**Hand-over: winter-service contractor, visit notes**

They clear footpaths and the edges of paved yards, and can't find drivers for the night shift. They want a small unmanned electric snow pusher with a front blade, and will take 30 a year for their own fleet.

**The work**
- Fresh snow up to 50 mm deep, in runs up to 50 m long. The snow must end up along either edge of the path, not in a heap ahead.
- At least 500 mm cleared per pass, with less than 10 mm of snow left. The blade's edge must not scrape the paving, which rises and dips by up to 15 mm.
- Between runs the blade travels at least 60 mm clear of the ground, with 15 kg of snow stuck to it.
- At least 5 km/h, and ramps of 1 in 10. An emergency stop, within reach from behind and from both sides, must cut the drives and hold the machine on such a ramp.
- Full drive thrust against a kerb puts 660 N along the blade's edge. Nothing may bend.

**Power**
- 24 V, 420 W of drive power, five hours per charge.
- It must use the batteries they stock: two sealed lead-acid units of 12 V, 35 Ah, 197 x 165 x 178 mm, 11 kg each.

**Size and mass**
- It parks in a bay 2.0 m long, 1.1 m wide and 1.1 m high, whatever the blade's position.
- 100 kg, because two people push it up a van ramp.

**Surroundings**
- Down to -20 °C, with salt, slush and melt water. It stands outdoors all winter.
- Their satellite antenna, 170 mm across with a 5/8-11 UNC thread, needs open sky.

**Money**
- They aim at 12,000 euros each in parts and labour, and won't pay for tooling that 30 a year can't carry. Their own workshop does the repairs, so worn parts should be standard ones.

---

## What the snow and the ramp ask for

Fresh snow weighs about 100 kg/m³. A 670 mm blade in 50 mm of it gathers 0.67 × 0.05 × 100 = 3.4 kg per metre, which drags with about 10 N at a friction of 0.3. The machine should come to about 115 kg, with roughly 480 N on the driven rear wheels. On packed snow they pull about 480 × 0.3 = 145 N, so a straight push stalls within 15 m. The blade has to shed snow sideways.

The 1 in 10 ramp takes 115 × 9.81 × 0.1 = 113 N, plus about 35 N of rolling drag. The kerb case, 660 N, is 330 N per rear wheel.

## Choosing the layout

| Question | Chosen | Alternative | Why it loses |
|---|---|---|---|
| Lifting the blade | Long arm over the deck, pivoted ahead of the rear axle | 300 mm arm at the nose | 110 mm of lift turns it about 21°, against about 6° for the long arm, and tips the blade |
| Steering | Front wheels turned by a servo | Free trailing wheels | With 27 mm of trail at the ground they swing to full lock in reverse |
| Reduction, 39.6:1 | Two spur stages | One stage, module 1.5, 13-tooth pinion | Its wheel would be about 770 mm across |
| Shedding snow | Blade angled 30° either way | Fixed straight blade | It stalls within 15 m |
| Frame | Slotted aluminium profile | Welded steel frame | Every bracket needs its own hole and each change a new jig |

The 1.1 m bay leaves room for 194 mm wide lugged rear tyres on a 744 mm track. The blade stays narrower than the tyres: at their full 938 mm it would gather 40% more snow for the same grip.

## A blade that follows the paving

The lift arm is a rack of 20 mm square tube, level at 60 mm of its actuator's 100 mm stroke, and it also carries the electronics box. A 24 V actuator near its front pushes it up, 711 mm from the pivot. Blade, carrier, rack, box and 15 kg of snow make about 307 N m there, so the actuator needs 307 / 0.711 = 430 N of its 750 N. Its screw locks itself.

Four links, 106 mm long, let the blade float. When ploughing it can drop about 19 mm and rise about 58 mm. Two skids, bought plough shoes on M12 stems, set its height, and the edge runs 4 mm above their soles. The edge is a stock flat bar, 60 x 3 mm, held by six M6 screws, because a welded one would have to be cut off when worn. At the kerb the screws share 660 × 0.71 × 60 / 10 = 2.8 kN, which one of them could carry alone. The swivel is raked 4°, about as much as the rack dips to plough, so it stands plumb and the edge stays level when angled. A pin through holes in two sector plates sets the angle in 15° steps.

At the kerb, 660 N acts 0.54 m below the pivot: 660 × 0.54 / 0.711 = 500 N at the two pivots. Each rail takes 250 N × 0.51 m = 128 N m where its brace ends, and 128,000 / 911 mm³ = 140 MPa. With the blade at 30° I estimate 245 MPa. That decides the 2.5 mm wall: 1.6 mm would bring it to about 330 MPa, too near the 355 MPa yield.

## Driving on ice and slush

Each rear wheel has its own 210 W motor and gear case, and the case itself is the sprung trailing arm.

| Per rear wheel | Needed | Available |
|---|---|---|
| Torque on the ramp | 148 N × 0.213 m / 2 = 16 N m | 0.67 × 39.6 × 0.94 = 25 N m rated |
| Torque at the kerb | 330 × 0.213 = 70 N m | 1.9 × 39.6 × 0.94 = 71 N m peak |
| Holding on the ramp | 12 N m | 2 × 39.6 = 79 N m, spring-applied brake |

At 3,000 rpm the wheels turn at 76 rpm, which is 6.1 km/h.

The wheel hangs well outside its bearings. Weight and thrust together, about 410 N, become 410 × 178 / 54 = 1.35 kN on the outer bearing. The gear's push adds up to 0.65 kN, and 2 kN is still a small part of what a 6204 carries. Beside that bearing the 20 mm axle sees 410 N × 117 mm = 48 N m of bending, or 61 MPa, and 71 N m of torque, or 45 MPa of shear.

Turning both front tyres on dry asphalt should take about 12 N m; the servo gives 15 N m rated and 35 N m peak.

## Making thirty a year without tooling

The price aim rules out castings and press tools. Nearly all made pieces are cut from stock; motors, bearings, bushes, seals, tyres and plough shoes are bought.

| Pieces | Material | Process | What it asks of the shape |
|---|---|---|---|
| Frame rails, members, posts | Aluminium 6063-T6 | Sawn, most drilled or tapped in a jig | Straight lengths, square ends |
| Decks, front tray, covers | Aluminium 5052-H32 | Laser; tray and covers bent | One thickness per piece |
| Subframe, knuckles, forks, brackets | Steel S355 | Laser, brake, powder | 7.5 mm inside radius in 5 mm plate |
| Rack, carrier | Steel S355 tube | Sawn, welded | Sleeves under bolts, vents in closed tubes |
| Wishbones | Steel S355 tube, 19 x 4 | Bent, welded | One 36 mm bend radius |
| Blade | Steel S355 | Laser, bent, welded | Four flat facets for the curve |
| Blade's edge strip | Steel S355 flat bar | Sawn, drilled | Square edges, one row of holes |
| Gear case, cover | Aluminium 6061-T6 | Milled | Inside corners rounded for the cutter |
| Gears, countershaft | 16MnCr5 | Hobbed, case-hardened, ground | Room for the hob to run out |
| Rear axle, rear hub | Steel C45 | Turned | Keyways |
| Front hub, mast | Aluminium 6061-T6 | Turned | Round shapes |

The arms, links and blade turn on 10 mm shoulder screws in dry-running polymer bushes. Polyamide swells in melt water, so the bore starts 0.1 mm over size. The front wheel bearings are sealed, the rear ones sit behind a shaft seal, and all have C3 clearance for the cold.

## Power, stop circuit and cables

The motors draw at most 2 × 28 = 56 A, through a 60 A fuse, a keyed isolator and a contactor. One stop button sits on each side of the box and one on its rear wall. Any of them drops the contactor, which also opens the brakes' feed, so they close even while rolling motors keep the controller alive. Only a start button resets it.

Supply, data and stop cables to the box cross near the rack's pivot, where they move least. Long runs are held in clips on the frame.

## Putting it together and getting back in

The frame is squared in a jig. Front axle, with its springs, and gear cases are built on the bench, then hung; each gear case gets its shock after that. Wheels, front tray, batteries, decks, rack and blade follow, and last the box with its equipment.

The front battery slides out to the left and the rear one backward. A motor comes off from outside with its gear case shut.

## Check against the customer's list

The model below has neither the snow chains nor what this list leaves open: a deeper drop of the blade, and a way to keep the machine from rolling back on the van ramp. The trial of the chains, the roll-back and every other point left open below hold up its release.

- **Bay:** met. 1.58 m long with the blade straight, about 1.75 m with it angled and raised; 0.94 m wide, 0.97 m high.
- **100 kg:** missed. The estimate is 115 kg, of which 22 kg is batteries. With these slid out for the van ramp, 115 − 22 = 93 kg is left to push, with the brakes released by hand; how the machine is then kept from rolling back has to be worked out. The 93 kg is to be weighed, snow chains included.
- **500 mm per pass:** met, with 670 mm straight and 580 mm at 30°.
- **50 mm of snow in 50 m runs, set to either edge:** to be tested.
- **Under 10 mm left, no scraping:** met on flat ground, with 4 mm; to be tested on rough paving.
- **15 mm rises and dips:** missed at worst. The blade can float 19 mm down and 58 mm up, but with both front wheels on a 15 mm rise it is lifted about 27 mm and hangs clear for a moment. Over a 15 mm dip it must then drop at least 27 + 15 − 19 = 23 mm further; it is still open whether a lower rack with longer links allows that without the push lifting the blade.
- **60 mm clear with 15 kg of snow:** about 85 mm by estimate with the rack fully raised, after the front springs sink, but only about 35 mm with it level, so the autopilot raises it fully before it travels; to be tested.
- **Speed:** met, 6.1 km/h.
- **Ramp and stop:** motors and brakes suffice. The tyres' grip on packed snow, about 145 N, falls just short of the 148 N that the climb takes: missed there. Each machine therefore comes with snow chains for the rear tyres; their room beside the frame and the box's cables, and their grip when climbing and when stopped, are to be tested. The stops are within reach: from behind 0.4 m in from the antenna's rear edge, from the right 0.3 m in from the tyre's side. From the left the rear one is 0.5 m in from the tyre's side, so a third sits on the box's left wall, 0.3 m in and ahead of the rear tyre, and nobody leans over a turning tyre.
- **660 N at the edge:** to be tested, above all at 30°.
- **24 V and 420 W:** met, with two 12 V batteries in series and 2 × 210 = 420 W of motors.
- **Five hours:** missed at full power, which would take 420 × 5 = 2,100 Wh; to be tested in normal work. The stocked batteries hold 840 Wh, an average of 168 W, and less in the cold. At full power they last under two hours. Whether charged pairs may be swapped in during the shift is a question for the buyer.
- **Stocked batteries, antenna thread and open sky:** met. The trays are 171 mm wide inside for the 165 mm batteries, the mast ends in a 5/8-11 UNC stud, and the antenna stands at 0.90 m, above the box's lid, which reaches 0.81 m at most.
- **-20 °C, salt and slush:** to be tested.
- **Standard wearing parts:** met. Bearings, bushes, seals, tyres and the skids are bought, and the blade's edge strip is stock flat bar, bolted on.
- **12,000 euros:** not costed; parts and hours have to be priced before release. Slotted profile, laser-cut plate, bought motors and the absence of moulds serve it.

Three weak spots stay open. Grip, not motor power, limits the push; if the chains don't mend that, the rear wheels need more weight. The rear tyres run 134 mm outside the straight blade on each side, so passes must overlap, and with the blade at 30° one tyre rolls on snow just shed. The buyer has to say whether that will do; if not, the rear track must shrink or the blade grow. The blade has no trip edge, so it ploughs known ground at a walk; a sprung edge, or a speed at which a hidden kerb bends nothing, has to be worked out.

design.py (build123d, millimetres) builds the pieces and their assembly, and ends with product, the parts list, where each made piece names the folder of its shop programs. Its other words: bodies: what moves as one, the first standing still; joins: how the copies of a body hold; joints: a tree, each at 0 in the pose drawn; stops: copies that meet at the end of a range; loops: pins that close a linkage; couples: gears, screws, belts and cables; rolls: how it runs on the floor; springs: their two ends; cables: drawn only; order: each copy with the way it comes from, and how far; show: about six seconds of the product at work; along: threaded on before the wire is fixed; yearly: how many are made in a year; spec: the ratings, loads, sizes and flows of such a product; drives: what moves each axis; tools: tool points with their payload. Part 1 of 5:

FILE: design.py
"""Unmanned electric snow pusher. The blade points to -x, and y runs to the robot's right."""

import functools
import math

from build123d import *


X, Y, Z = Vector(1, 0, 0), Vector(0, 1, 0), Vector(0, 0, 1)
ORIGIN = Vector(0, 0, 0)
SIDES = {"left": -1, "right": 1}
PITCH = {3: 0.5, 4: 0.7, 5: 0.8, 6: 1, 8: 1.25, 10: 1.5, 12: 1.75}
CLEAR = {3: 3.4, 4: 4.5, 5: 5.5, 6: 6.6, 8: 9, 10: 11, 12: 13}

# The chassis slopes nose down. Its sizes count from the top of the frame, above the front axle.
RAKE, DECK_HEIGHT = 7, 432
CHASSIS = Pos(0, 0, DECK_HEIGHT) * Rot(0, -RAKE, 0)


def on_ground(x, z):
    """A place on the chassis, counted from the ground."""
    return (CHASSIS * Pos(x, 0, z)).position


def on_chassis(x, z):
    """A place counted from the ground, in the sizes of the chassis."""
    return (CHASSIS.inverse() * Pos(x, 0, z)).position


# Slotted profile, series 30 with slot 8; its core takes M8
BAR, BAR_CORNER, BAR_CORE = 30, 2, 6.8
HALF = BAR / 2
SLOT_LIP, CORE_THREAD, KEY_HOLE = 2, 18, 6
SLOT = [(4.1, 16), (4.1, 13), (8.25, 13), (8.25, 9.75), (4.5, 6)]
VOID = [(13, 5), (8.5, 5), (4.5, 9)]  # between the two cells of a 30 x 60
SLOT_Z = (-HALF, -BAR - HALF)
BRACKET_LEG, BRACKET_W, BRACKET_T, CAP_T = 28, 20, 4, 3

THICK_BEND = 1.5  # inside radius over thickness, in 5 mm plate
EDGE_BREAK = 0.3  # on the cut edges of pieces too large to be tumbled

# Frame
FRAME_FRONT, FRAME_REAR, FRAME_Y = -185, 790, 115
FRAME_IN, RAIL_Y, FRAME_UNDER = FRAME_Y - BAR, FRAME_Y - HALF, -2 * BAR
MEMBER_X = (FRAME_FRONT + HALF, 277, FRAME_REAR - HALF)
WING_X, WING_ARM = (153, 406), 145
WING_RAIL = WING_X[1] - WING_X[0] + BAR
NOSE_POST_X, NOSE_POST, NOSE_BOLT_Z = -115, 111, -148
MID_POST_X, MID_POST, MID_BOLT_Z = 106, 162, (-169, -191)
BEAM_X, BEAM_Y, BEAM_TOP = WING_X[1], 256, -145
BEAM_UNDER, PORTAL_Y = BEAM_TOP - 2 * BAR, 176
STUB_X, STUB = 605, 109
STAY_W, STAY_T, STAY_REACH, STAY_SCREWS = 22, 4, 84, (101, 126)  # from the back of the lower beam
TAIL_X, TAIL_POST = 721, 246
POD_POST_X, POD_POST = FRAME_REAR + HALF, 120
DECK_T, DECK_Y, DECK_SCREW_Y, DECK_SEAM = 2, 92, 55, 18
DECKS = {"Deck": (FRAME_FRONT + 2, MEMBER_X[0], 66), "Rear deck": (FRAME_REAR - 4, MEMBER_X[2], 44)}  # outer end, its member, and where its tongues reach the middle member's slot

# Pivots: ISO 7379 shoulder screws in flanged bushes that run dry. Each shoulder is sunk in a reamed pilot, which takes its bending
PIN, PIN_PLAY, PIN_THREAD, PIN_NECK = 10, 0.05, 13, (6.2, 3)
PILOT, PIN_LAND, PIN_WASHER_T = 10, 8.4, 2
BUSH_D, BUSH_TIGHT, BUSH_L, BUSH_FLANGE_D, BUSH_FLANGE = 14, 0.04, 8, 19, 2  # for an H7 seat; the bore is as much over size, and closes when pressed in
BUSH_PLAY = 0.1  # left in the bore once it is pressed in (C11, DIN 1850-6): polyamide swells in melt water
EYE_GAP, LEAD_IN = BUSH_FLANGE + 0.5, 0.5
EYE_FLOAT = 2.5  # of two eyes on one weldment, one locates it and the other floats by this much each way

# Front subframe, covers and actuator mount
SUB_T, SUB_X, SUB_TOP, SUB_UNDER = 3, (NOSE_POST_X - HALF, 125), -138, -220
COVER_T, COVER_X, COVER_TOP, COVER_HEM = 2, (-98, 89), -134, -154
COVER_SCREW_X, COVER_SCREW_Z = (-15, 70), -147
COVER_BOSS, STRUT_BAR, STRUT_BAR_L = (10, 7), (25, 1.5), 2 * (FRAME_IN - SUB_T)  # the open channel is drawn onto the bar in the jig
COVER_CUT = (-28, -143)  # the hem is cut back ahead of this, up to this
NOSE_COVER_Z, NOSE_COVER_LIP, NOSE_COVER_HEM, NOSE_COVER_SCREW_Z = (-152, -120), 50, 12, -131
FOOT_TUBE_Z, FOOT_BOLT_Z, FOOT_TUBE_WALL = (-236, -172), (-183, -205), 2
FOOT_SLEEVE = (13, 2)
TUBE_D, TUBE_WALL, TUBE_R = 19, 2, 36
BUMPER_X, BUMPER_Z = -205, -213
MOUNT_T, MOUNT_Y, MOUNT_FLANGE = 3, 35, (20, 55)
MOUNT_FOOT, MOUNT_FOOT_T = (107, 76), 5

# Front suspension and steering
FRONT_TYRE_R, FRONT_TRACK = 148, 530
FRONT_AXLE = on_chassis(5, FRONT_TYRE_R)
WISHBONE_Y, WISHBONE_Z, WISHBONE_RANGE = 45, -262, (-3, 7)
WISHBONE_FRONT, WISHBONE_FEEDS, WISHBONE_BENDS = -111, (77, 96), (120, 60)
WISHBONE_WALL = 4
WISHBONE_EYE, WISHBONE_EYE_L = 20, 25
WISHBONE_START = WISHBONE_Y - WISHBONE_EYE / 2 + WISHBONE_EYE_L
WISHBONE_REAR = WISHBONE_FRONT + 2 * TUBE_R + WISHBONE_FEEDS[1] * math.sin(math.radians(WISHBONE_BENDS[0]))
WISHBONE_PLATE_T, HANGER_T, HANGER_PILOT = 4, 8, 5
HANGER_X = (WISHBONE_FRONT + WISHBONE_EYE / 2 + EYE_GAP, WISHBONE_REAR - WISHBONE_EYE / 2 - EYE_GAP - EYE_FLOAT)
KINGPIN_X, KINGPIN_Y, KINGPIN_TOP, KINGPIN_L, KINGPIN_BOSS_D = WISHBONE_FRONT + TUBE_R, 197, -212, 100, 22
KNUCKLE_T, KNUCKLE_WEB, KNUCKLE_SPIGOT = 5, 24, 14
KINGPIN_BOSS_L = KINGPIN_L - 2 * (KNUCKLE_T + EYE_GAP)
TRAIL = FRONT_AXLE.X - KINGPIN_X
STEER_ARM, STEER_IN, STEER_LOCK = 67, 19, 25
BALL_HIGH, BALL_THREAD, SOCKET_L, SOCKET_THREAD = 11, 12.5, 25, 11.5  # DIN 71802, 10 mm ball, M6
CRANK_T, CRANK_W, CRANK_HUB_R, CRANK_BALL_Y, STOP_D, STOP_L, STOP_AT = 20, 22, 14, 16, 10, 15, 32
SERVO_X, SERVO_W, SERVO_H, SERVO_PILOT, SERVO_SHAFT, SERVO_SLIDE = (-32, 93), 64, 34, 28, 18, 65  # inside the subframe, from the crank's axis
SERVO_SCREWS, SERVO_PLUG = [(x, y) for x in (0, 85) for y in (-24, 24)], Vector(SERVO_X[1] + 8, 0, 20)
SERVO_END = -SUB_T - EYE_GAP - CRANK_T + 0.5
OUTER_BALL = Vector(KINGPIN_X + STEER_ARM, KINGPIN_Y - STEER_IN, KINGPIN_TOP - KNUCKLE_T - BALL_HIGH)
INNER_BALL = Vector(KINGPIN_X + STEER_ARM, CRANK_BALL_Y, SUB_UNDER - EYE_GAP - CRANK_T - BALL_HIGH)
TIE_ROD_D, TIE_ROD_THREAD, TIE_ROD_IN = 6, 22, 9  # screwed in or out to set the toe
TIE_ROD = (OUTER_BALL - INNER_BALL).length - 2 * (SOCKET_L - TIE_ROD_IN)
STRUT_TOP, STRUT_FOOT = Vector(-61, 112, -167), Vector(-61, 133, -286)
LUG_T, LUG_GAP, LUG_HOLE = 4, 16.8, 8.4

# Front wheel
FRONT_BEARING = (15, 35, 11, 21.4)  # 6202-2RS C3: bore, outside, width, inner ring
FRONT_HUB_Z, FRONT_HUB_D, FRONT_FLANGE_D, FRONT_FLANGE_T = (-26, 22), 46, 140, 6
FRONT_BOLT_R, FRONT_RIM, RIM_T = 62, [(23.2, 0), (76, 0), (76, 28), (88, 28), (92, 35)], 2
STUB_COLLAR = FRONT_TRACK / 2 + FRONT_HUB_Z[0] - KINGPIN_Y - KNUCKLE_WEB
SUPPORT_RING, WHEEL_WASHER = (15, 21, 1.5), (13, 37, 3)  # DIN 988 and DIN 9021: bore, outside, thickness
STUB_SEAT, STUB_THREAD = FRONT_HUB_Z[1] - FRONT_HUB_Z[0] + 0.5, 21
FRONT_SPACER = FRONT_HUB_Z[1] - FRONT_HUB_Z[0] - 2 * FRONT_BEARING[2]

# Rear arms. Each is a gear case, whose sizes count from the axle and from the joint of its halves.
REAR_TYRE_R, REAR_TRACK, CASE_Y = 213, 744, 217
ARM_Z, ARM_L, ARM_RANGE = -253, 218, (-1.5, 6.5)
ARM_PIVOT = on_ground(BEAM_X, ARM_Z)
ARM_DROP = math.asin((ARM_PIVOT.Z - REAR_TYRE_R) / ARM_L)
ARM_WAY = Vector(math.cos(ARM_DROP), 0, -math.sin(ARM_DROP))
REAR_AXLE = ARM_PIVOT + ARM_WAY * ARM_L
FAST, SLOW = (1, 13, 82, 0.4), (1.5, 14, 88, 0.3)
BACKLASH = 0.06  # off each wheel
COUNTER_X = -SLOW[0] * (SLOW[1] + SLOW[2]) / 2
MOTOR_X = COUNTER_X - FAST[0] * (FAST[1] + FAST[2]) / 2
CASE_ROOM, CASE_WALL, CASE_FILLET, CASE_LUG = (69, 37), 5, 6.5, 6.5
CASE_BACK, CASE_FLOOR, CASE_BOSS, CASE_TAIL_TOP = -33, -27, -17, -17
LID_ROOM, LID_TOP, LID_BOSS, LID_NOSE, LID_NOSE_R, LID_BOSS_R = 19, 24, 32, 50, 31, 19
LID_PIVOT = LID_BOSS
CASE_ARM_W, CASE_PIVOT_R, CASE_TAIL, CASE_TAIL_R = 36, 24, 105, 13
CASE_SCREWS = [(75, 0), (-180, 0), *((x, s * y) for x, y in ((34, 67), (-40, 67), (-96, 52), (-144, 38)) for s in (1, -1))]
MOTOR_SCREWS, MOTOR_FLANGE, MOTOR_THREAD = [(-180, 0), (-96, -52), (-96, 52)], 6, 13  # from outside, into the backs of three of these lugs
CASE_THREAD = 14
TRANSITION, SEAT_TIGHT, END_FLOAT = 0.01, 0.02, 0.2  # journals are k5; seats are N7 in a hub that turns, and H7 in the case, whose inner half's are deeper than their bearings
GEAR_TIGHT = 0.03  # ground on ground: the fast gear slips at 50 N m, and carries 12
CASE_DOWELS, DOWEL = [(63, 40), (-121, -45)], (5, 16)
DOWEL_SLOT_L, DOWEL_SLOT_PLAY, DOWEL_SLOT_DEPTH = 6, 0.04, 9  # the first dowel locates the cover; the second stands in a slot and only clocks it
INNER_BEARING, OUTER_BEARING, COUNTER_BEARING = (20, 42, 12, 27), (20, 47, 14, 28.6), (12, 28, 8, 17.1)  # 6004, 6204, 6001, with C3 clearance for the cold
OUTER_BEARING_Z, SEAL, SEAL_Z = 24, (25, 40, 7), 41
AXLE_GEAR_Z, AXLE_GEAR_FACE, AXLE_GEAR_BORE, AXLE_GEAR_HOLES = (0, 20), 14, 22, (6, 41, 32)
FAST_GEAR_Z, FAST_GEAR_FACE, FAST_GEAR_BORE, FAST_GEAR_HOLES, PINION_Z = (-14, -3), 10, 14, (6, 25, 17), (-3, 17)
KEY, GEAR_KEY, HUB_KEY, KEY_SUNK, KEY_PROUD = 6, (1, 18), (89, 28), 3.5, 2.8  # DIN 6885: start and length
WHEEL_Z = REAR_TRACK / 2 - CASE_Y
HUB_Z, HUB_FLANGE_D, HUB_FLANGE_T, HUB_BOSS_D = (WHEEL_Z - 70, WHEEL_Z - 34), 136, 10, 34
HUB_HOLES = (55, 30, 18)  # radius, angle between two, size: they lighten the flange
AXLE_SEAT_END, AXLE_END, HUB_WASHER_T = HUB_Z[1] - 1, HUB_Z[1] + 24, 6
AXLE_TURN = 4 * 360 / SLOW[2]
REAR_RIM, HUB_BOLT_R, RIM_BOLT_R = [(41, 0), (101, 0), (101, 76), (118, 76), (124, 85)], 57.5, 80
LUGS = 9
MOTOR_D, MOTOR_L, MOTOR_PILOT, BRAKE_L, ENCODER_L = 80, 100, 30, 30, 16
FORK_T, FORK_W, FORK_SCREW, FORK_PLATE, FORK_PLATE_T = 5, 38, 19, (60, 60), 4
FORK_GAP = LID_PIVOT - CASE_BACK + 2 * EYE_GAP
FORK_Y = CASE_Y + (LID_PIVOT + CASE_BACK) / 2
SHOCK_EYE_W = 15.8
SHOCK_Y = CASE_Y + CASE_TAIL_TOP + 8
SHOCK_TOP_X, SHOCK_TOP_Z = 680, -70
SHOCK_TOP, SHOCK_FOOT = on_ground(SHOCK_TOP_X, SHOCK_TOP_Z), REAR_AXLE + ARM_WAY * CASE_TAIL
ANGLE_T, ANGLE_L, ANGLE_SCREW_Y, CHEEK_T, CHEEK_PILOT, CHEEK_Y = 4, 92, (176, 196), 6, 4, SHOCK_Y + 8
CHEEK_BOLT_X, CHEEK_BOLT_Z = 646, (SHOCK_TOP_Z + 10, SHOCK_TOP_Z - 10)


def travel(top, foot, pivot, axis, angles):
    """A strut's length; how much it grows, and how far it turns on its arm, when the arm turns to each of the angles."""
    struts = [(top - pivot).rotate(Axis(ORIGIN, axis), -a) + pivot - foot for a in angles]
    return dict(length=(top - foot).length, stroke=[round(strut.length - (top - foot).length, 2) for strut in struts],
                swing=[round(math.copysign(strut.get_angle(top - foot), (top - foot).cross(strut).dot(axis)), 2) for strut in struts])


# Coil-overs: eye bore, neck, body, spring seat, piston, and the spring's wire, outside, coils and free length.
# At ride height the robot's weight asks 735 N of a front spring and 80 N of a rear one, which they give within a millimetre of the wheel's travel.
STRUT = dict(eye=8.1, neck=17, body=(18, 72), seat=(34, 20), cap=20, piston=50, spring=(6, 32, 7, 87.5),
             **travel(STRUT_TOP, STRUT_FOOT, Vector(0, WISHBONE_Y, WISHBONE_Z), X, WISHBONE_RANGE))
SHOCK = dict(eye=PIN, neck=24, body=(26, 165), seat=(44, 79), cap=31, piston=120, spring=(4.5, 40, 13, 152.5),
             **travel(SHOCK_TOP, SHOCK_FOOT, ARM_PIVOT, -Y, ARM_RANGE))

# Batteries and trays
BATTERY, POLE = (197, 165, 178), (84, 60, 170)
TRAY_WAY, TRAY_UP = X.rotate(Axis.Y, RAKE), Z.rotate(Axis.Y, RAKE)  # the rear tray lies level with the ground, so that its battery slides out under the rear member
REAR_TRAY_KNEE = 150  # ahead of the battery's middle
FRONT_BATTERY, REAR_BATTERY = Vector(277, 0, -310), Vector(BEAM_X + BAR, 0, BEAM_UNDER) + TRAY_WAY * REAR_TRAY_KNEE
TRAY_T, TRAY_L, TRAY_W, TRAY_WALL, TRAY_LIP, TRAY_SCREW_Y = 3, 222, 171, 160, 18, 58
REAR_TRAY_SIDE, REAR_TRAY_HIGH, TAIL_SCREW_Y = (-70, 60), 90, 98
WEBBING_T, BATTERY_STRAP_W = 1.2, 25
TAIL_SEAT = (TAIL_X - REAR_BATTERY.X + (TRAY_T + HALF) * TRAY_UP.X) / TRAY_WAY.X
TAIL_MEMBER_Z = (REAR_BATTERY + TRAY_WAY * TAIL_SEAT - TRAY_UP * (TRAY_T + HALF)).Z
TRAY_FRONT = FRONT_BATTERY.X - TRAY_L / 2 - TRAY_T
TRAY_HANGER_T = 3
UNDER_DECK = {"Motor controller": (372, 120), "Contactor": (90, 44), "Fuse block": (195, 60)}  # middle, and between its screws

CONTROLLER, CONTACTOR, FUSE_BLOCK, STUD_L, SOCKET_HIGH = (150, 130, 42), (60, 44, 34), (80, 50, 26), 10, 6
CONTROLLER_PLUGS = {"plus": (-60, 50), "steering": (-60, 16), "return": (-60, -6), "inhibit": (-60, -26), "bus": (-60, -48), "minus": (-20, 48), "pod": (-20, 0), "brake feed": (-20, -36),
                    **{f"{side} {unit}": (x, s * y) for side, s in SIDES.items() for unit, x, y in (("motor", 55, 50), ("brake", 58, 28), ("encoder", 60, 9))}}
CONTACTOR_STUDS, CONTACTOR_PLUGS = {"in": (18, 0), "out": (-18, 0)}, {"coil": (0, 14), "auxiliary": (0, -14)}
FUSE_STUDS = {"in": (0, 14), "main": (28, 14), "return": (28, -3)}
FUSE_PLUGS = {"switched": (-28, 0), "box": (-28, -16), "charge": (0, -16), "inhibit": (28, -18)}

# Rack: the lift arm, drawn level; between runs it travels fully raised. Its sizes count from the ground.
RACK, RACK_WALL, RACK_BRACE_WALL, RACK_Y = 20, 2.5, 1.6, 145
RACK_FRONT, RACK_TOP, RACK_UNDER, RACK_BRACE = -254, 556, 180, 224
RACK_PIVOT = Vector(490, 0, RACK_TOP - RACK / 2)
RACK_EYE_X, RACK_EYE_W = (455, 528), 30
RACK_PLATE_T, RACK_PLATE_W, RACK_PLATE_SCREW = 5, 60, 18
RACK_BOSS = (18, 8)  # behind the plate
RACK_EYE_Y = FRAME_Y + RACK_PLATE_T + EYE_FLOAT + EYE_GAP + RACK_EYE_W / 2
RACK_HOLE = on_chassis(RACK_PIVOT.X, RACK_PIVOT.Z)
CRUSH_SLEEVE, SLEEVE_PLAY, WELD_CHAMFER = (10, 1.5), 0.2, 1  # under each bolt through a tube
BEARER, BEARER_X, BOBBIN_Y = (20, 6), (10, 410), 100
HEAD_PLATE_T, HEAD_BOLT_Y = 4, 45
CLEVIS_HIGH, CLEVIS_HOLES, CLEVIS_T, CLEVIS_GAP = 41, (-56, -2), 3, 21
ACTUATOR_TOP = Vector(-221, 0, RACK_TOP - RACK - HEAD_PLATE_T - CLEVIS_HIGH)
ACTUATOR_X, ACTUATOR_Z = -250, -224
STROKE, STROKE_DOWN = 100, 60  # in all, and down from the level rack: there it ends before the links stand steep enough for the push to lift the blade
STROKE_UP = STROKE - STROKE_DOWN
TOUCH_DOWN, WORKING, WORKING_FLOAT = 40, 55, 10.5  # strokes at which the skids land and at which it ploughs, and how far the links then rise
ACTUATOR_FOOT = on_ground(ACTUATOR_X, ACTUATOR_Z)
ACTUATOR_L = (ACTUATOR_TOP - ACTUATOR_FOOT).length
MOUNT_UNDER = ACTUATOR_Z - CLEVIS_HIGH

# Float links and carrier
LINK_L, LINK_RISE, LINK_T, LINK_W, LINK_EYE_R = 106, 65, 20, 18, 12
LINK_X, LINK_Z = RACK_FRONT - LINK_EYE_R, RACK_UNDER + LINK_EYE_R
LINK_Y = RACK_Y - LINK_T - EYE_GAP
LINK_BOLT_Z, LINK_POST_W = (20, 45), 22
FLOAT_STOP, FLOAT_STOP_DROP = (10, 40), 20  # an ISO 8741 grooved pin under the upper link's front eye
FLOAT = math.degrees(math.acos((FLOAT_STOP[0] + LINK_W) / 2 / FLOAT_STOP_DROP))
SHELF, SHELF_T, SHELF_Y = (130, 46), 4, 135
CARRIER_X, CARRIER_Y, CARRIER_Z = LINK_X - LINK_L, LINK_Y - LINK_T - EYE_GAP, 214.5
CARRIER_TUBE, CARRIER_WALL, CARRIER_BRACE_Y = (20, 30), 1.6, (23, 76)
CARRIER_RAKE = 4  # nose up, by as much as the rack dips to plough: then the swivel stands plumb, and the angled edge lies level
RAKED = Pos(CARRIER_X, 0, CARRIER_Z) * Rot(0, CARRIER_RAKE, 0) * Pos(-CARRIER_X, 0, -CARRIER_Z)

# Blade
BLADE_W, BLADE_T, FACET, FACET_TURN, BLADE_X, BLADE_Z = 670, 2, 72, 22.5, -557, 225.5
STRIP_T, STRIP_W, STRIP_LAP, STRIP_START = 3, 60, 20, 10  # a stock flat bar, and where it starts along the lowest facet
STRIP_PLAY, STRIP_BOLT_Y = 0.3, range(-300, 301, 120)  # the play lets a new strip slide in between face and ribs
RIB_T, RIB_Y, BLADE_BACK = 3, 135, -512
BLADE_BEAM, BLADE_BEAM_WALL = 35, 1.5
SWIVEL, SWIVEL_STEP, NOSE_BLOCK = 30, 15, (30, 70)
SWIVEL_X = BLADE_BACK + NOSE_BLOCK[0] / 2 * math.cos(math.radians(SWIVEL)) + NOSE_BLOCK[1] / 2 * math.sin(math.radians(SWIVEL))
SPINE = CARRIER_X - CARRIER_TUBE[0] / 2 - SWIVEL_X - NOSE_BLOCK[0] / 2
SECTOR_R, SECTOR_T, SECTOR_FRONT, INDEX_R, INDEX_D, INDEX_L = 86, 5, 58, 72, 8, 58
SKID_Y, SKID_Z, SKID_FLAT, SKID_SIDE, SKID_SLOPE, SKID_T = 245, 48, 100, 42, 50, 3
SKID_HOLDER, SKID_HOLDER_L, SKID_BOSS, SKID_STEM = 20, 45, (22, 18), 220

# Box, lamps, pod and mast
BOX_X, BOX_W, BOX_H, BOX_CORNER, BOX_RECESS, BOX_WALL = (-75, 515), 300, 186, 30, 10, 3
BOX_L, BOX_MID = BOX_X[1] - BOX_X[0], (BOX_X[0] + BOX_X[1]) / 2
BOX_PANEL, BOX_RIBS, BOX_END = 350, (90, 134), BOX_L / 2 - BOX_RECESS
STRAP_X, STRAP_W = 66 - BOX_MID, 28
BEACON_Z, CAMERA, SENSOR = 96, (-45, 154), (-80, 48)
CAMERA_SCREWS, CAMERA_FLANGE, SENSOR_SCREWS = 46, 2, 22
GLAND_Y, FRONT_GLAND_Y, GLAND_Z, FLOOR_GLAND = (-75, -45, -15, 75), 25, 42, (115, -122)
LEAD_HOLE, GROMMET = (-70, 172), 9.5
LID_SEAL, LID_GROOVE = (-3, 3, 4), 2.9  # inner and outer edge from the wall, and free height: squeezed 28%
BOBBIN_H, PLATE_T, PLATE = 15, 2, (430, 220)
PLATE_WINDOWS = [((-190, -75), (35, 92)), ((-190, -75), (-92, -35)), ((80, 170), (-32, 32))]
PLATE_TOP = BOX_WALL + BOBBIN_H + PLATE_T
BOX_UNITS = {"Autopilot": (-110, 0, 60), "Satellite receiver": (-10, 55, 50), "Modem": (-10, -50, 76)}  # middle, and between its screws
BOARD, BOARD_T, BOARD_HOLES, BOARD_X, STANDOFF = (130, 100), 1.6, (120, 90), 125, 10
BOARD_PLUGS = {"supply": (55, -18), "rear lamp": (55, 12), "actuator": (32, -42), "beacon": (0, -43), "left lamp": (-18, -43), "right lamp": (-36, -43),
               "right stop": (-5, 44.5), "left stop": (16, -43), "rear stop": (9, 44.5), "start": (23, 44.5), "contactor": (46, 44.5),
               "camera": (-58, -6), "modem": (-58, -22), "autopilot": (-58, 16.5)}
REAR_STOP, START = (60, 120), (5, 120)  # on the rear wall, where they are reached from the joystick and from both sides
LEFT_STOP_X = 100  # on the left wall, behind the beacon and ahead of the rear tyre
LAMP_X, LAMP_HIGH, LAMP_PIVOT, LAMP_LUG, REAR_LAMP_Y = -130, 70, 15, 20, -160
POD_PLATE_X, POD_PLATE_W, POD_PLATE_T, POD_SCREWS = (-70, 55), 70, 3, [(7, 26), (7, -26)]
CLAW_Z, CLAW_BAR, MAST_Y = 22, (25, 2, 69), -60
CLAW_PLATE, CLAW_PLATE_T, CLAW_SCREWS = (BAR, 66), 3, 48
MAST_FOOT, MAST_D, MAST_L, MAST_NECK, MAST_STUD = (63, 98), 25, 208, (18, 38), (15.875, 16)  # stud: 5/8-11 UNC
MAST_THREAD = 18
SOCKET_Z, SOCKET_OFF, SOCKET_PLATE_T, SOCKET_SCREWS = -57, 33, 3, 26  # on the left tail post
BREAKER_X, BREAKER_Z, BREAKER, BREAKER_STUDS = 310, SLOT_Z[1] - SOCKET_OFF, (60, 34, 30), (7, 23)  # on the right rail
CLIP_WALL, CLIP_FOOT, CLIP_T, CLIP_W = 2.5, 7, 2, 12  # DIN 3016


# ---------------------------------------------------------------- features


def block(x, y, z, mode=Mode.ADD):
    """A box between pairs of coordinates."""
    with Locations((sum(x) / 2, sum(y) / 2, sum(z) / 2)):
        Box(abs(x[1] - x[0]), abs(y[1] - y[0]), abs(z[1] - z[0]), mode=mode)


def both(size):
    """From one side of the middle to the other."""
    return (-size / 2, size / 2)


def rod(d, start, way, length, mode=Mode.ADD):
    with Locations(Plane(start, z_dir=way)):
        Cylinder(d / 2, length, align=(Align.CENTER, Align.CENTER, Align.MIN), mode=mode)


def bore(d, start, way, depth):
    rod(d, start, way, depth, Mode.SUBTRACT)


def across(d, middle, way, length=120):
    """A hole right through, to both sides of its middle."""
    bore(d, Vector(middle) - way * length / 2, way, length)


def blind_thread(d, start, way, depth):
    """A tapped hole over its deeper core hole."""
    bore(d, start, way, depth)
    bore(round(d - PITCH[d] + 0.01, 1), start, way, depth + 3 * PITCH[d])


def lead_in(d, mouth, way, size=LEAD_IN):
    """Chamfers the mouth of a seat."""
    with Locations(Plane(mouth, z_dir=way)):
        Cone(d / 2 + size, d / 2, size, align=(Align.CENTER, Align.CENTER, Align.MIN), mode=Mode.SUBTRACT)


def bush_seat(middle, way, width):
    """A reamed eye for two bushes, chamfered at both mouths."""
    across(BUSH_D, middle, way, width)
    for s in (1, -1):
        lead_in(BUSH_D, Vector(middle) + way * s * width / 2, way * -s)


def pin_seat(mouth, way, pilot, beyond):
    """The pilot of a shoulder screw, and the tapped or plain hole that runs on through."""
    across(beyond, mouth, way, 60)
    bore(PIN, mouth, way, pilot)
    lead_in(PIN, mouth, way)


def prism(plane, sketch, length, mode=Mode.ADD):
    extrude(plane * sketch, length, dir=plane.z_dir, mode=mode)


def side_plane(y):
    """Sketches in x and z, which grow from y toward -y."""
    return Plane.XZ.offset(-y)


def outline(points):
    with BuildSketch() as sketch:
        Polygon(*points, align=None)
    return sketch.sketch


def spun(sketch, mode=Mode.ADD):
    """Turns a sketch in radius and z about the z axis."""
    revolve(Plane.XZ * sketch, Axis.Z, mode=mode)


def mirrored(points):
    """A half outline and its other half, about the sketch's y axis."""
    return [*points, *((-u, v) for u, v in reversed(points))]


def wrapped(*circles):
    """The outline that a band takes round circles (x, y, r), listed counter-clockwise."""
    corners = []
    for (x0, y0, r0), (x1, y1, r1) in zip(circles, circles[1:] + circles[:1]):
        out = math.atan2(y1 - y0, x1 - x0) - math.acos((r0 - r1) / math.hypot(x1 - x0, y1 - y0))
        corners.append((out, (x0 + r0 * math.cos(out), y0 + r0 * math.sin(out)), (x1 + r1 * math.cos(out), y1 + r1 * math.sin(out))))
    with BuildSketch() as sketch:
        with BuildLine():
            for (x, y, r), (before, _, arrives), (after, leaves, reaches) in zip(circles, corners[-1:] + corners, corners):
                if r:
                    half = before + (after - before) % math.tau / 2
                    ThreePointArc(arrives, (x + r * math.cos(half), y + r * math.sin(half)), leaves)
                Line(leaves, reaches)
        make_face()
    return sketch.sketch


def beside(line, gap):
    """The line that runs a gap to the left of a line of points."""
    ways = [(Vector(b) - Vector(a)).normalized() for a, b in zip(line, line[1:])]
    lefts = [Z.cross(way) for way in (ways[0], *ways, ways[-1])]
    return [tuple(Vector(p) + (a + b) * gap / (1 + a.dot(b)))[:2] for p, a, b in zip(line, lefts, lefts[1:])]


def folded(line, t, r):
    """The section of a sheet that lies to the left of a line of points, bent with the inside radius r."""
    other = beside(line, t)
    with BuildSketch() as sketch:
        Polygon(*line, *reversed(other), align=None)
        for k in range(1, len(line) - 1):
            turns_left = (Vector(line[k]) - Vector(line[k - 1])).cross(Vector(line[k + 1]) - Vector(line[k])).Z > 0
            for corner, radius in ((line[k], r + t * turns_left), (other[k], r + t * (not turns_left))):
                fillet(sketch.vertices().sort_by_distance((*corner, 0))[0], radius)
    return sketch.sketch


def break_edges(blank, t):
    """Chamfers the cut edges of a sheet piece on both its faces; the round holes lie under screw heads, and stay as cut."""
    normals = {}
    for face in blank.faces():
        for edge in face.edges():
            normals.setdefault(edge, []).append(face.normal_at(edge @ 0.5))
    square = [edge for edge, pair in normals.items() if abs(pair[0].dot(pair[-1])) < 0.1]
    chamfer([edge for edge in square if not edge.is_closed and abs(edge.length - t) > 0.01], EDGE_BREAK)


def rounded(x, y, r):
    """A rectangle between pairs of coordinates, with round corners."""
    with BuildSketch() as sketch:
        with Locations((sum(x) / 2, sum(y) / 2)):
            RectangleRounded(abs(x[1] - x[0]), abs(y[1] - y[0]), r)
    return sketch.sketch


def disc(d, x=0):
    with BuildSketch() as sketch:
        with Locations((x, 0)):
            Circle(d / 2)
    return sketch.sketch


def seam(section, z, size=0.8):
    """The groove where two shells meet; section gives the outline there, drawn in by a gap."""
    prism(Plane.XY.offset(z), section(-size / 2) - section(size), size, Mode.SUBTRACT)


def around(count, radius, first=0):
    """Places on a pitch circle."""
    return [Vector(radius, 0, 0).rotate(Axis.Z, first + 360 * k / count) for k in range(count)]


def hexagon(flats, z, high, mode=Mode.ADD):
    with BuildSketch() as sketch:
        RegularPolygon(flats / 2, 6, major_radius=False)
    prism(Plane.XY.offset(z), sketch.sketch, high, mode)


def profile_section(cells):
    """The section of a slotted profile of one or two cells."""
    centres = [(0, BAR * (k - (cells - 1) / 2)) for k in range(cells)]
    with BuildSketch() as sketch:
        RectangleRounded(BAR, BAR * cells, BAR_CORNER)
        with Locations(*centres):
            Circle(BAR_CORE / 2, mode=Mode.SUBTRACT)
        for centre, turn in [*((c, a) for c in centres for a in (90, 270)), (centres[-1], 0), (centres[0], 180)]:
            with Locations(Location(centre, turn)):
                Polygon(*mirrored(SLOT)[::-1], align=None, mode=Mode.SUBTRACT)
        if cells == 2:
            upper = mirrored(VOID)
            Polygon(*upper, *((-u, -v) for u, v in upper), align=None, mode=Mode.SUBTRACT)
    return sketch.sketch


def profile(cells, length, tapped=()):
    """A length of slotted profile along z; its cores are tapped M8 at the ends named."""
    prism(Plane.XY, profile_section(cells), length)
    for end in tapped:
        for k in range(cells):
            bore(8, (0, BAR * (k - (cells - 1) / 2), end), -Z if end else Z, CORE_THREAD)


def box_tube(w, h, wall, length, mitres=(0, 0)):
    """A length of rectangular tube along z, w across x; a mitre moves its end by tan(mitre) times x."""
    with BuildSketch() as sketch:
        RectangleRounded(w, h, wall + 0.5)
        RectangleRounded(w - 2 * wall, h - 2 * wall, 0.5, mode=Mode.SUBTRACT)
    prism(Plane.XY.offset(-w), sketch.sketch, length + 2 * w)
    for end, mitre, keep in zip((0, length), mitres, (Keep.TOP, Keep.BOTTOM)):
        split(bisect_by=Plane((0, 0, end), z_dir=(-math.tan(math.radians(mitre)), 0, 1)), keep=keep)


def round_tube(d, wall, length):
    rod(d, ORIGIN, Z, length)
    bore(d - 2 * wall, ORIGIN, Z, length)


def sleeve_holes(heights, sleeve, wide):
    """Holes across a box tube for crush sleeves, chamfered for a weld that is dressed flush."""
    for z in heights:
        across(sleeve[0] + SLEEVE_PLAY, (0, 0, z), X)
        for s in (1, -1):
            lead_in(sleeve[0] + SLEEVE_PLAY, (s * wide / 2, 0, z), X * -s, WELD_CHAMFER)


def bent_tube(feeds, bends, wall=TUBE_WALL):
    """Round tube that starts along y and bends toward x."""
    with BuildLine() as path:
        last = Line((0, 0), (0, feeds[0]))
        for bend, feed in zip(bends, feeds[1:]):
            last = JernArc(last @ 1, last % 1, TUBE_R, -bend)
            last = Line(last @ 1, last @ 1 + (last % 1) * feed)
    with BuildSketch(Plane.XZ) as ring:
        Circle(TUBE_D / 2)
        Circle(TUBE_D / 2 - wall, mode=Mode.SUBTRACT)
    sweep(ring.sketch, path.wire())


def teeth(module, count, shift):
    """The outline of a 20 degree involute gear, with a tooth on the x axis."""
    angle, pitch = math.radians(20), module * count / 2
    base, root, tip = pitch * math.cos(angle), pitch - module * (1.25 - shift), pitch + module * (1 + shift)
    involute = lambda a: math.tan(a) - a
    thick = module * (math.pi / 2 + 2 * shift * math.tan(angle)) - BACKLASH
    half = lambda r: thick / (2 * pitch) + involute(angle) - involute(math.acos(min(base / r, 1)))
    polar = lambda r, a: (r * math.cos(a), r * math.sin(a))
    low = max(base, root)
    flank = (low, (2 * low + tip) / 3, tip)
    edges = []
    for k in range(count):
        mid, after = math.tau * k / count, math.tau * (k + 1) / count
        edges.append(Edge.make_three_point_arc(*(polar(r, mid - half(r)) for r in flank)))
        edges.append(Edge.make_three_point_arc(*(polar(tip, mid + s * half(tip)) for s in (-1, 0, 1))))
        edges.append(Edge.make_three_point_arc(*(polar(r, mid + half(r)) for r in flank[::-1])))
        edges.append(Edge.make_three_point_arc(polar(low, mid + half(low)), polar(root, (mid + after) / 2), polar(low, after - half(low))))
    return Face(Wire(edges))


def key_shape(start, length, radius, high, mode):
    """A parallel key, or its seat in a shaft along z, on the side of +x."""
    with BuildSketch() as sketch:
        with Locations((0, start + length / 2)):
            SlotOverall(length, KEY, rotation=90)
    prism(Plane.YZ.offset(radius), sketch.sketch, high, mode)


def hub_keyway(d, z):
    block((0, d / 2 + KEY_PROUD), both(KEY), z, Mode.SUBTRACT)


# ---------------------------------------------------------------- frame


def make_main_rail():
    with BuildPart() as rail:
        profile(2, FRAME_REAR - FRAME_FRONT)
        for x in MEMBER_X:
            for y in (HALF,) if x == MEMBER_X[1] else (HALF, -HALF):
                across(KEY_HOLE, (0, y, x - FRAME_FRONT), X)  # for the key of a blind screw
    return rail.part


def make_end_member():
    with BuildPart() as member:
        profile(2, 2 * FRAME_IN, tapped=(0, 2 * FRAME_IN))
    return member.part


def make_middle_member():
    with BuildPart() as member:
        profile(1, 2 * FRAME_IN, tapped=(0, 2 * FRAME_IN))
    return member.part


def make_wing_arm():
    with BuildPart() as arm:
        profile(1, WING_ARM, tapped=(WING_ARM,))
    return arm.part


def make_wing_rail():
    with BuildPart() as rail:
        profile(1, WING_RAIL)
        for z in (HALF, WING_RAIL - HALF):
            across(KEY_HOLE, (0, 0, z), X)
    return rail.part


def make_nose_post():
    with BuildPart() as post:
        profile(1, NOSE_POST)
        across(CLEAR[8], (0, 0, FRAME_UNDER - NOSE_BOLT_Z), X)
    return post.part


def make_middle_post():
    with BuildPart() as post:
        profile(1, MID_POST)
        for z in MID_BOLT_Z:
            across(CLEAR[8], (0, 0, FRAME_UNDER - z), X)
    return post.part


def make_lower_beam():
    with BuildPart() as beam:
        profile(2, 2 * BEAM_Y)
    return beam.part


def make_portal_post():
    with BuildPart() as post:
        profile(2, -BAR - BEAM_TOP)
    return post.part


def make_shock_stub():
    with BuildPart() as stub:
        profile(2, STUB)
    return stub.part


def make_tail_post():
    with BuildPart() as post:
        profile(1, TAIL_POST, tapped=(0,))
        across(KEY_HOLE, (0, 0, -BAR - TAIL_MEMBER_Z), X)
    return post.part


def make_tail_member():
    with BuildPart() as member:
        profile(1, 2 * FRAME_Y, tapped=(0, 2 * FRAME_Y))
    return member.part


def make_pod_post():
    with BuildPart() as post:
        profile(1, POD_POST, tapped=(POD_POST,))
        for z in SLOT_Z:
            across(CLEAR[6], (0, 0, z - FRAME_UNDER), X)
    return post.part


def under(deck):
    """The units that hang under one of the deck's plates."""
    return {name: place for name, place in UNDER_DECK.items() if (place[0] < MEMBER_X[1]) == (DECKS[deck][0] < MEMBER_X[1])}


def deck_plate(name):
    end, member, tongue = DECKS[name]
    edge = MEMBER_X[1] + math.copysign(DECK_SEAM / 2, end - MEMBER_X[1])
    prism(Plane.XY, rounded((end, edge), both(2 * DECK_Y), 4), DECK_T)
    for s in (1, -1):
        with BuildSketch() as tab:
            SlotCenterPoint((edge, s * tongue), (MEMBER_X[1], s * tongue), DECK_SEAM - 2)
        extrude(tab.sketch, DECK_T)
        across(CLEAR[6], (MEMBER_X[1], s * tongue, 0), Z)
        across(CLEAR[6], (member, s * DECK_SCREW_Y, 0), Z)
    for x, span in under(name).values():
        for off in both(span):
            across(CLEAR[5], X * (x + off), Z)


def make_deck():
    with BuildPart() as deck:
        deck_plate("Deck")
    return deck.part


def make_rear_deck():
    with BuildPart() as deck:
        deck_plate("Rear deck")
    return deck.part


def make_rack_plate():
    with BuildPart() as plate:
        side, shoulder = RACK_PLATE_W / 2 - 3, RACK_HOLE.Z - 1
        prism(Plane.XY, wrapped((side, FRAME_UNDER + 3, 3), (side, shoulder, 3), (0, RACK_HOLE.Z, 9.5), (-side, shoulder, 3), (-side, FRAME_UNDER + 3, 3)), RACK_PLATE_T)
        with Locations(*((s * RACK_PLATE_SCREW, z, RACK_PLATE_T) for z in SLOT_Z for s in (1, -1))):
            Hole(CLEAR[6] / 2)
        across(PIN, (0, RACK_HOLE.Z, 0), Z)
        lead_in(PIN, (0, RACK_HOLE.Z, RACK_PLATE_T), -Z)
    return plate.part


def make_rack_boss():
    with BuildPart() as boss:
        rod(RACK_BOSS[0], ORIGIN, Z, RACK_BOSS[1])
        across(PIN_LAND, ORIGIN, Z)
        bore(PIN, ORIGIN, Z, PILOT - RACK_PLATE_T)
    return boss.part


def make_beam_stay():  # a knee brace that leads the wheels' thrust from the lower beam into the rail
    slots = [BEAM_TOP + z - FRAME_UNDER for z in SLOT_Z]
    with BuildPart() as stay:
        prism(side_plane(STAY_W / 2), folded([(STAY_SCREWS[1] + 11, 0), (STAY_REACH, 0), (0, -STAY_REACH), (0, slots[1] - 11)], STAY_T, STAY_T), STAY_W)
        for x in STAY_SCREWS:
            bore(CLEAR[6], X * x, -Z, STAY_T)
        for z in slots:
            bore(CLEAR[6], Z * z, X, STAY_T)
    return stay.part


def make_front_tray():
    long, wide, r = TRAY_L / 2 + TRAY_T, TRAY_W / 2 + TRAY_T, TRAY_T
    with BuildPart() as tray:
        walls = folded([(-long, TRAY_WALL), (-long, -TRAY_T), (long, -TRAY_T), (long, TRAY_WALL)], TRAY_T, r)
        prism(side_plane(TRAY_W / 2 - r - 4), walls, TRAY_W - 2 * r - 8)
        lips = folded([(-wide, TRAY_LIP), (-wide, -TRAY_T), (wide, -TRAY_T), (wide, TRAY_LIP)], TRAY_T, r)
        prism(Plane.YZ.offset(-TRAY_L / 2 + r + 4), lips, TRAY_L - 2 * r - 8)
        for s in (1, -1):
            block((s * BATTERY[0] / 2, s * (BATTERY[0] / 2 + 4)), both(BATTERY_STRAP_W + 3), (-TRAY_T, 0), Mode.SUBTRACT)
            for z in SLOT_Z:
                bore(CLEAR[6], (0, s * TRAY_SCREW_Y, BEAM_TOP + z - FRONT_BATTERY.Z), X, TRAY_L)
            for z in MID_BOLT_Z:
                bore(CLEAR[6], (0, s * TRAY_SCREW_Y, z - FRONT_BATTERY.Z), -X, TRAY_L)
    return tray.part


def make_tray_hanger():
    reach, edge, high = TRAY_FRONT - MID_POST_X, FRAME_Y + TRAY_HANGER_T, MID_BOLT_Z[0] - MID_BOLT_Z[1]
    with BuildPart() as hanger:
        prism(Plane.XY.offset(-high), folded([(reach, TRAY_SCREW_Y - 12), (reach, edge), (-13, edge)], TRAY_HANGER_T, 3), 2 * high)
        for z in both(high):
            across(CLEAR[8], (0, FRAME_Y, z), Y, 20)
            across(CLEAR[6], (reach, TRAY_SCREW_Y, z), X, 20)
    return hanger.part


def rear_tray_blank():
    wide, r, neck = TRAY_W / 2 + TRAY_T, TRAY_T, TRAY_SCREW_Y + 10
    knee, ahead = X * -REAR_TRAY_KNEE, -X.rotate(Axis.Y, -RAKE)
    toe = knee + ahead * (BAR + HALF)
    with BuildPart() as tray:
        sides = folded([(-wide, REAR_TRAY_HIGH), (-wide, -TRAY_T), (wide, -TRAY_T), (wide, REAR_TRAY_HIGH)], TRAY_T, r)
        prism(Plane.YZ.offset(REAR_TRAY_SIDE[0]), sides, REAR_TRAY_SIDE[1] - REAR_TRAY_SIDE[0])
        chamfer(tray.edges().filter_by(Axis.Y).group_by(Axis.Z)[-1], 22)
        prism(Plane.XY.offset(-TRAY_T), rounded((-BATTERY[0] / 2 - 10, TAIL_SEAT), both(TRAY_W - 2 * r - 8), 5), TRAY_T)
        prism(Plane.XY.offset(-TRAY_T), rounded((TAIL_SEAT - HALF, TAIL_SEAT + HALF), both(2 * TAIL_SCREW_Y + 24), 5), TRAY_T)
        prism(side_plane(neck), folded([(0, 0), (knee.X, 0), (toe.X, toe.Z)], TRAY_T, r), 2 * neck)
        for s in (1, -1):
            across(CLEAR[6], knee + ahead * BAR + Y * s * TRAY_SCREW_Y, Y.cross(ahead), 10)
            across(CLEAR[6], (TAIL_SEAT, s * TAIL_SCREW_Y, 0), Z, 10)
            block((s * BATTERY[0] / 2, s * (BATTERY[0] / 2 + 4)), both(BATTERY_STRAP_W + 3), (-TRAY_T, 0), Mode.SUBTRACT)
    return tray.part


def make_rear_tray():
    with BuildPart() as tray:
        add(rear_tray_blank())
        break_edges(tray, TRAY_T)
    return tray.part


def make_pod_plate():
    with BuildPart() as plate:
        prism(Plane.XY, rounded(POD_PLATE_X, both(POD_PLATE_W), 8), POD_PLATE_T)
        across(CLEAR[8], ORIGIN, Z)
        across(CLEAR[6], X * -BAR, Z)
        with Locations(*((x, y, POD_PLATE_T) for x, y in POD_SCREWS)):
            Hole(CLEAR[5] / 2)
    return plate.part


def make_claw_bar():
    with BuildPart() as bar:
        round_tube(*CLAW_BAR)
    return bar.part


def make_claw_plate():
    with BuildPart() as plate:
        prism(Plane.XY, rounded(both(CLAW_PLATE[0]), both(CLAW_PLATE[1]), 4), CLAW_PLATE_T)
        with Locations(*((0, y, CLAW_PLATE_T) for y in both(CLAW_SCREWS))):
            Hole(CLEAR[6] / 2)
    return plate.part


def make_socket_plate():
    with BuildPart() as plate:
        prism(Plane.XY, rounded(both(48), (-20, SOCKET_OFF + 11), 5), SOCKET_PLATE_T)
        across(20.4, ORIGIN, Z)
        with Locations(*((x, SOCKET_OFF, SOCKET_PLATE_T) for x in both(SOCKET_SCREWS))):
            Hole(CLEAR[6] / 2)
    return plate.part


def make_mast():
    r, neck, stud = MAST_D / 2, MAST_NECK[0] / 2, MAST_STUD[0] / 2
    shoulder = MAST_L + MAST_NECK[1]
    top = shoulder + MAST_STUD[1]
    with BuildPart() as mast:
        spun(outline([(0, 0), (r - 0.5, 0), (r, 0.5), (r, MAST_L - 0.5), (r - 0.5, MAST_L), (neck, MAST_L), (neck, shoulder), (stud, shoulder), (stud, top - 1.5), (stud - 1.5, top), (0, top)]))
        blind_thread(8, ORIGIN, Z, MAST_THREAD)
    return mast.part


# ---------------------------------------------------------------- front subframe, suspension and steering


def make_subframe():
    with BuildPart() as channel:
        section = folded([(-FRAME_IN, SUB_TOP), (-FRAME_IN, SUB_UNDER), (FRAME_IN, SUB_UNDER), (FRAME_IN, SUB_TOP)], SUB_T, SUB_T)
        prism(Plane.YZ.offset(SUB_X[0]), section, SUB_X[1] - SUB_X[0])
        for x, z in [(NOSE_POST_X, NOSE_BOLT_Z), *((NOSE_POST_X, z) for z in FOOT_BOLT_Z), *((MID_POST_X, z) for z in MID_BOLT_Z)]:
            across(CLEAR[8], (x, 0, z), Y, 2 * FRAME_Y)
        for x in COVER_SCREW_X:
            across(CLEAR[5], (x, 0, COVER_SCREW_Z), Y, 2 * FRAME_Y)
        with BuildSketch(Plane.XY.offset(SUB_UNDER)):  # the servo slides forward under the strut bar, until its pilot seats
            SlotCenterPoint((KINGPIN_X + SERVO_SLIDE / 2, 0), (KINGPIN_X, 0), SERVO_PILOT)
            with Locations(*((KINGPIN_X + x, y) for x, y in SERVO_SCREWS)):
                Circle(CLEAR[6] / 2)
        extrude(amount=SUB_T, mode=Mode.SUBTRACT)
        across(70, (76, 0, SUB_UNDER), Z)  # drain
    return channel.part


def make_strut_bar():  # ties the subframe's walls together between the struts
    with BuildPart() as bar:
        box_tube(STRUT_BAR[0], *STRUT_BAR, STRUT_BAR_L)
        bore(4, (0, 0, STRUT_BAR_L / 2), Y, STRUT_BAR[0])  # vent
    return bar.part


def make_cover_boss():
    with BuildPart() as boss:
        rod(COVER_BOSS[0], ORIGIN, Z, COVER_BOSS[1])
        across(5, ORIGIN, Z)
    return boss.part


def make_front_cover():
    wide = FRAME_IN + COVER_T
    with BuildPart() as cover:
        section = folded([(wide, COVER_HEM), (wide, COVER_TOP), (-wide, COVER_TOP), (-wide, COVER_HEM)], COVER_T, COVER_T)
        prism(Plane.YZ.offset(COVER_X[0]), section, COVER_X[1] - COVER_X[0])
        block((COVER_X[0], COVER_CUT[0]), both(2 * FRAME_Y), (COVER_HEM, COVER_CUT[1]), Mode.SUBTRACT)
        for x in COVER_SCREW_X:
            across(CLEAR[5], (x, 0, COVER_SCREW_Z), Y, 2 * FRAME_Y)
    return cover.part


def make_nose_cover():
    low, high = NOSE_COVER_Z
    with BuildPart() as cover:
        prism(side_plane(FRAME_Y), folded([(-NOSE_COVER_LIP, low - NOSE_COVER_HEM), (-NOSE_COVER_LIP, low), (0, low), (0, high)], COVER_T, COVER_T), 2 * FRAME_Y)
        for s in (1, -1):
            across(CLEAR[6], (0, s * RAIL_Y, NOSE_COVER_SCREW_Z), X, 10)
    return cover.part


def make_wishbone_hanger():
    drop = SUB_UNDER - WISHBONE_Z
    with BuildPart() as hanger:
        prism(Plane.XY, wrapped((-WISHBONE_Y, 0, 13), (WISHBONE_Y, 0, 13), (WISHBONE_Y + 22, drop, 0), (-WISHBONE_Y - 22, drop, 0)), HANGER_T)
        prism(Plane.XY, rounded(both(52), (0, drop - 14), 8), HANGER_T, Mode.SUBTRACT)
        for s in (1, -1):
            pin_seat((s * WISHBONE_Y, 0, 0), Z, HANGER_PILOT, PIN_LAND)
    return hanger.part


def make_upper_strut_lug():
    reach = STRUT_TOP.Y - FRAME_IN
    with BuildPart() as lug:
        prism(Plane.XY, wrapped((0, 0, 11), (-reach, 12, 0), (-reach, -12, 0)), LUG_T)
        across(LUG_HOLE, ORIGIN, Z)
    return lug.part


def make_lower_strut_lug():
    top = WISHBONE_Z - TUBE_D / 2 - WISHBONE_PLATE_T - STRUT_FOOT.Z
    with BuildPart() as lug:
        prism(Plane.XY, wrapped((0, 0, top), (44, top - 8, 0), (44, top, 0)), LUG_T)
        across(LUG_HOLE, ORIGIN, Z)
    return lug.part


def make_steering_stop():
    with BuildPart() as stop:
        rod(STOP_D, ORIGIN, Z, STOP_L)
    return stop.part


def crank_blank():
    with BuildPart() as blank:
        with BuildSketch():
            Circle(CRANK_HUB_R)
            Rectangle(STEER_ARM, CRANK_W, align=(Align.MIN, Align.CENTER))
            with Locations((STEER_ARM, 0)):
                SlotCenterToCenter(2 * CRANK_BALL_Y, 18, rotation=90)
        extrude(amount=CRANK_T)
    return blank.part


def make_bell_crank():
    with BuildPart() as crank:
        add(crank_blank())
        across(SERVO_SHAFT, ORIGIN, Z)
        lead_in(SERVO_SHAFT, Z * CRANK_T, -Z)
        hub_keyway(SERVO_SHAFT, (0, CRANK_T))
        for s in (1, -1):
            across(6, (STEER_ARM, s * CRANK_BALL_Y, 0), Z)
    return crank.part


def make_tie_rod():
    with BuildPart() as tie:
        rod(TIE_ROD_D, ORIGIN, Z, TIE_ROD)
    return tie.part

def make_wishbone_tube():
    with BuildPart() as tube:
        bent_tube(wishbone_feeds(), WISHBONE_BENDS, WISHBONE_WALL)
    return tube.part


def wishbone_feeds():
    """The three straights of the wishbone; the last ends level with the start."""
    first, slant = WISHBONE_FEEDS
    return (first, slant, first + slant * math.cos(math.radians(WISHBONE_BENDS[0])))


def make_wishbone_eye():
    with BuildPart() as eye:
        block(both(WISHBONE_EYE), both(WISHBONE_EYE), (-WISHBONE_EYE / 2, WISHBONE_EYE_L - WISHBONE_EYE / 2))
        bush_seat(ORIGIN, X, WISHBONE_EYE)
    return eye.part


def make_wishbone_plate():
    with BuildPart() as plate:
        prism(Plane.XY, wrapped((0, 0, 17), (-36, -40, 5), (52, -40, 5)), WISHBONE_PLATE_T)
        across(KINGPIN_BOSS_D + 0.2, ORIGIN, Z)
    return plate.part


def make_kingpin_boss():
    with BuildPart() as boss:
        rod(KINGPIN_BOSS_D, ORIGIN, Z, KINGPIN_BOSS_L)
        bush_seat(Z * KINGPIN_BOSS_L / 2, Z, KINGPIN_BOSS_L)
    return boss.part


def knuckle(s):
    """A clevis about the kingpin."""
    low, bend, rear = -KINGPIN_L, KNUCKLE_WEB - (1 + THICK_BEND) * KNUCKLE_T, TRAIL + 16
    with BuildPart() as clevis:
        section = folded([(bend - 1, low), (KNUCKLE_WEB, low), (KNUCKLE_WEB, 0), (bend - 1, 0)], KNUCKLE_T, THICK_BEND * KNUCKLE_T)
        prism(Plane.YZ.offset(-15), section, rear + 15)
        prism(Plane.XY.offset(low), wrapped((0, 0, 15), (rear, bend - 5, 0), (rear, bend, 0), (-15, bend, 0)), KNUCKLE_T)
        prism(Plane.XY.offset(-KNUCKLE_T), wrapped((0, 0, 15), (STEER_ARM, -STEER_IN, 10), (rear, bend - 1, 0), (-15, bend - 1, 0)), KNUCKLE_T)
        bore(PIN, ORIGIN, -Z, KINGPIN_L)
        bore(6, (STEER_ARM, -STEER_IN, 0), -Z, KNUCKLE_T)
        bore(KNUCKLE_SPIGOT, (TRAIL, KNUCKLE_WEB, FRONT_AXLE.Z - KINGPIN_TOP), -Y, KNUCKLE_T)
        if s < 0:
            mirror(about=Plane.XZ, mode=Mode.REPLACE)
    return clevis.part


def make_left_knuckle():
    return knuckle(-1)


def make_right_knuckle():
    return knuckle(1)


def make_stub_axle():
    spigot, collar, seat = KNUCKLE_SPIGOT / 2 - 0.05, 10.5, FRONT_BEARING[0] / 2
    step = STUB_COLLAR + STUB_SEAT
    end = step + STUB_THREAD
    with BuildPart() as stub:
        spun(outline([(0, -KNUCKLE_T), (spigot - 0.5, -KNUCKLE_T), (spigot, 0.5 - KNUCKLE_T), (spigot, 0), (collar, 0), (collar, STUB_COLLAR), (seat, STUB_COLLAR),
                      (seat, step - 0.5), (seat - 0.5, step), (6, step), (6, end - 1.2), (4.8, end), (0, end)]))
    return stub.part


def make_front_hub():
    (inner, outer), seat, wide = FRONT_HUB_Z, (FRONT_BEARING[1] - SEAT_TIGHT) / 2, FRONT_BEARING[2]
    barrel, flange, back = FRONT_HUB_D / 2, FRONT_FLANGE_D / 2, -RIM_T - FRONT_FLANGE_T
    with BuildPart() as hub:
        spun(outline([(seat + 0.5, inner), (barrel - 0.5, inner), (barrel, inner + 0.5), (barrel, back), (flange - 0.5, back), (flange, back + 0.5), (flange, -RIM_T - 0.5),
                      (flange - 0.5, -RIM_T), (barrel, -RIM_T), (barrel, outer - 1), (barrel - 1, outer), (seat + 0.5, outer), (seat, outer - 0.5), (seat, outer - wide),
                      (seat - 2.5, outer - wide), (seat - 2.5, inner + wide), (seat, inner + wide), (seat, inner + 0.5)]))
        for place in around(4, FRONT_BOLT_R, 45):
            across(CLEAR[8], place, Z)
    return hub.part


def sleeve(inside, outside, length):
    """A turned ring with broken edges."""
    a, b = inside / 2, outside / 2
    spun(outline([(a + 0.3, 0), (b - 0.3, 0), (b, 0.3), (b, length - 0.3), (b - 0.3, length), (a + 0.3, length), (a, length - 0.3), (a, 0.3)]))


def make_bearing_spacer():
    with BuildPart() as spacer:
        sleeve(15.2, 20, FRONT_SPACER)
    return spacer.part


def spring_length(unit):
    return unit["length"] - unit["seat"][1] - unit["cap"]


def coil(unit):
    wire, outside = unit["spring"][:2]
    rod(outside, ORIGIN, Z, spring_length(unit))
    bore(outside - 2 * wire, ORIGIN, Z, spring_length(unit))


def make_front_spring():
    with BuildPart() as spring:
        coil(STRUT)
    return spring.part


def make_rear_spring():
    with BuildPart() as spring:
        coil(SHOCK)
    return spring.part


def make_bumper_foot():
    with BuildPart() as foot:
        box_tube(BAR, BAR, FOOT_TUBE_WALL, FOOT_TUBE_Z[1] - FOOT_TUBE_Z[0])
        sleeve_holes([z - FOOT_TUBE_Z[0] for z in FOOT_BOLT_Z], FOOT_SLEEVE, BAR)
    return foot.part


def make_foot_sleeve():
    with BuildPart() as tube:
        round_tube(*FOOT_SLEEVE, BAR)
    return tube.part


def bumper_feeds():
    return (SUB_X[0] - BUMPER_X - TUBE_R, RAIL_Y - MOUNT_Y - TUBE_R)


def make_bumper_tube():
    with BuildPart() as tube:
        bent_tube(bumper_feeds(), (90,))
    return tube.part


def make_actuator_mount():
    top, low = MOUNT_FLANGE
    with BuildPart() as mount:
        prism(Plane.XY.offset(MOUNT_UNDER), folded([(-low, -MOUNT_Y), (0, -MOUNT_Y), (0, MOUNT_Y), (-low, MOUNT_Y)], MOUNT_T, MOUNT_T), -MOUNT_UNDER)
        prism(side_plane(MOUNT_Y), outline([(-top, 0), (-low, 0), (-low, MOUNT_UNDER)]), 2 * MOUNT_Y, Mode.SUBTRACT)
        for z in SLOT_Z:
            across(CLEAR[6], (0, 0, z), X, 10)
    return mount.part


def make_mount_foot():
    with BuildPart() as foot:
        prism(Plane.XY, rounded((-MOUNT_FOOT[0], 4), both(MOUNT_FOOT[1] + 6), 5), MOUNT_FOOT_T)
    return foot.part


def make_mount_cheek():
    with BuildPart() as cheek:
        prism(Plane.XY, wrapped((0, 0, 9), (-28, -CLEVIS_HIGH, 0), (28, -CLEVIS_HIGH, 0)), CLEVIS_T)
        across(6.4, ORIGIN, Z)
    return cheek.part
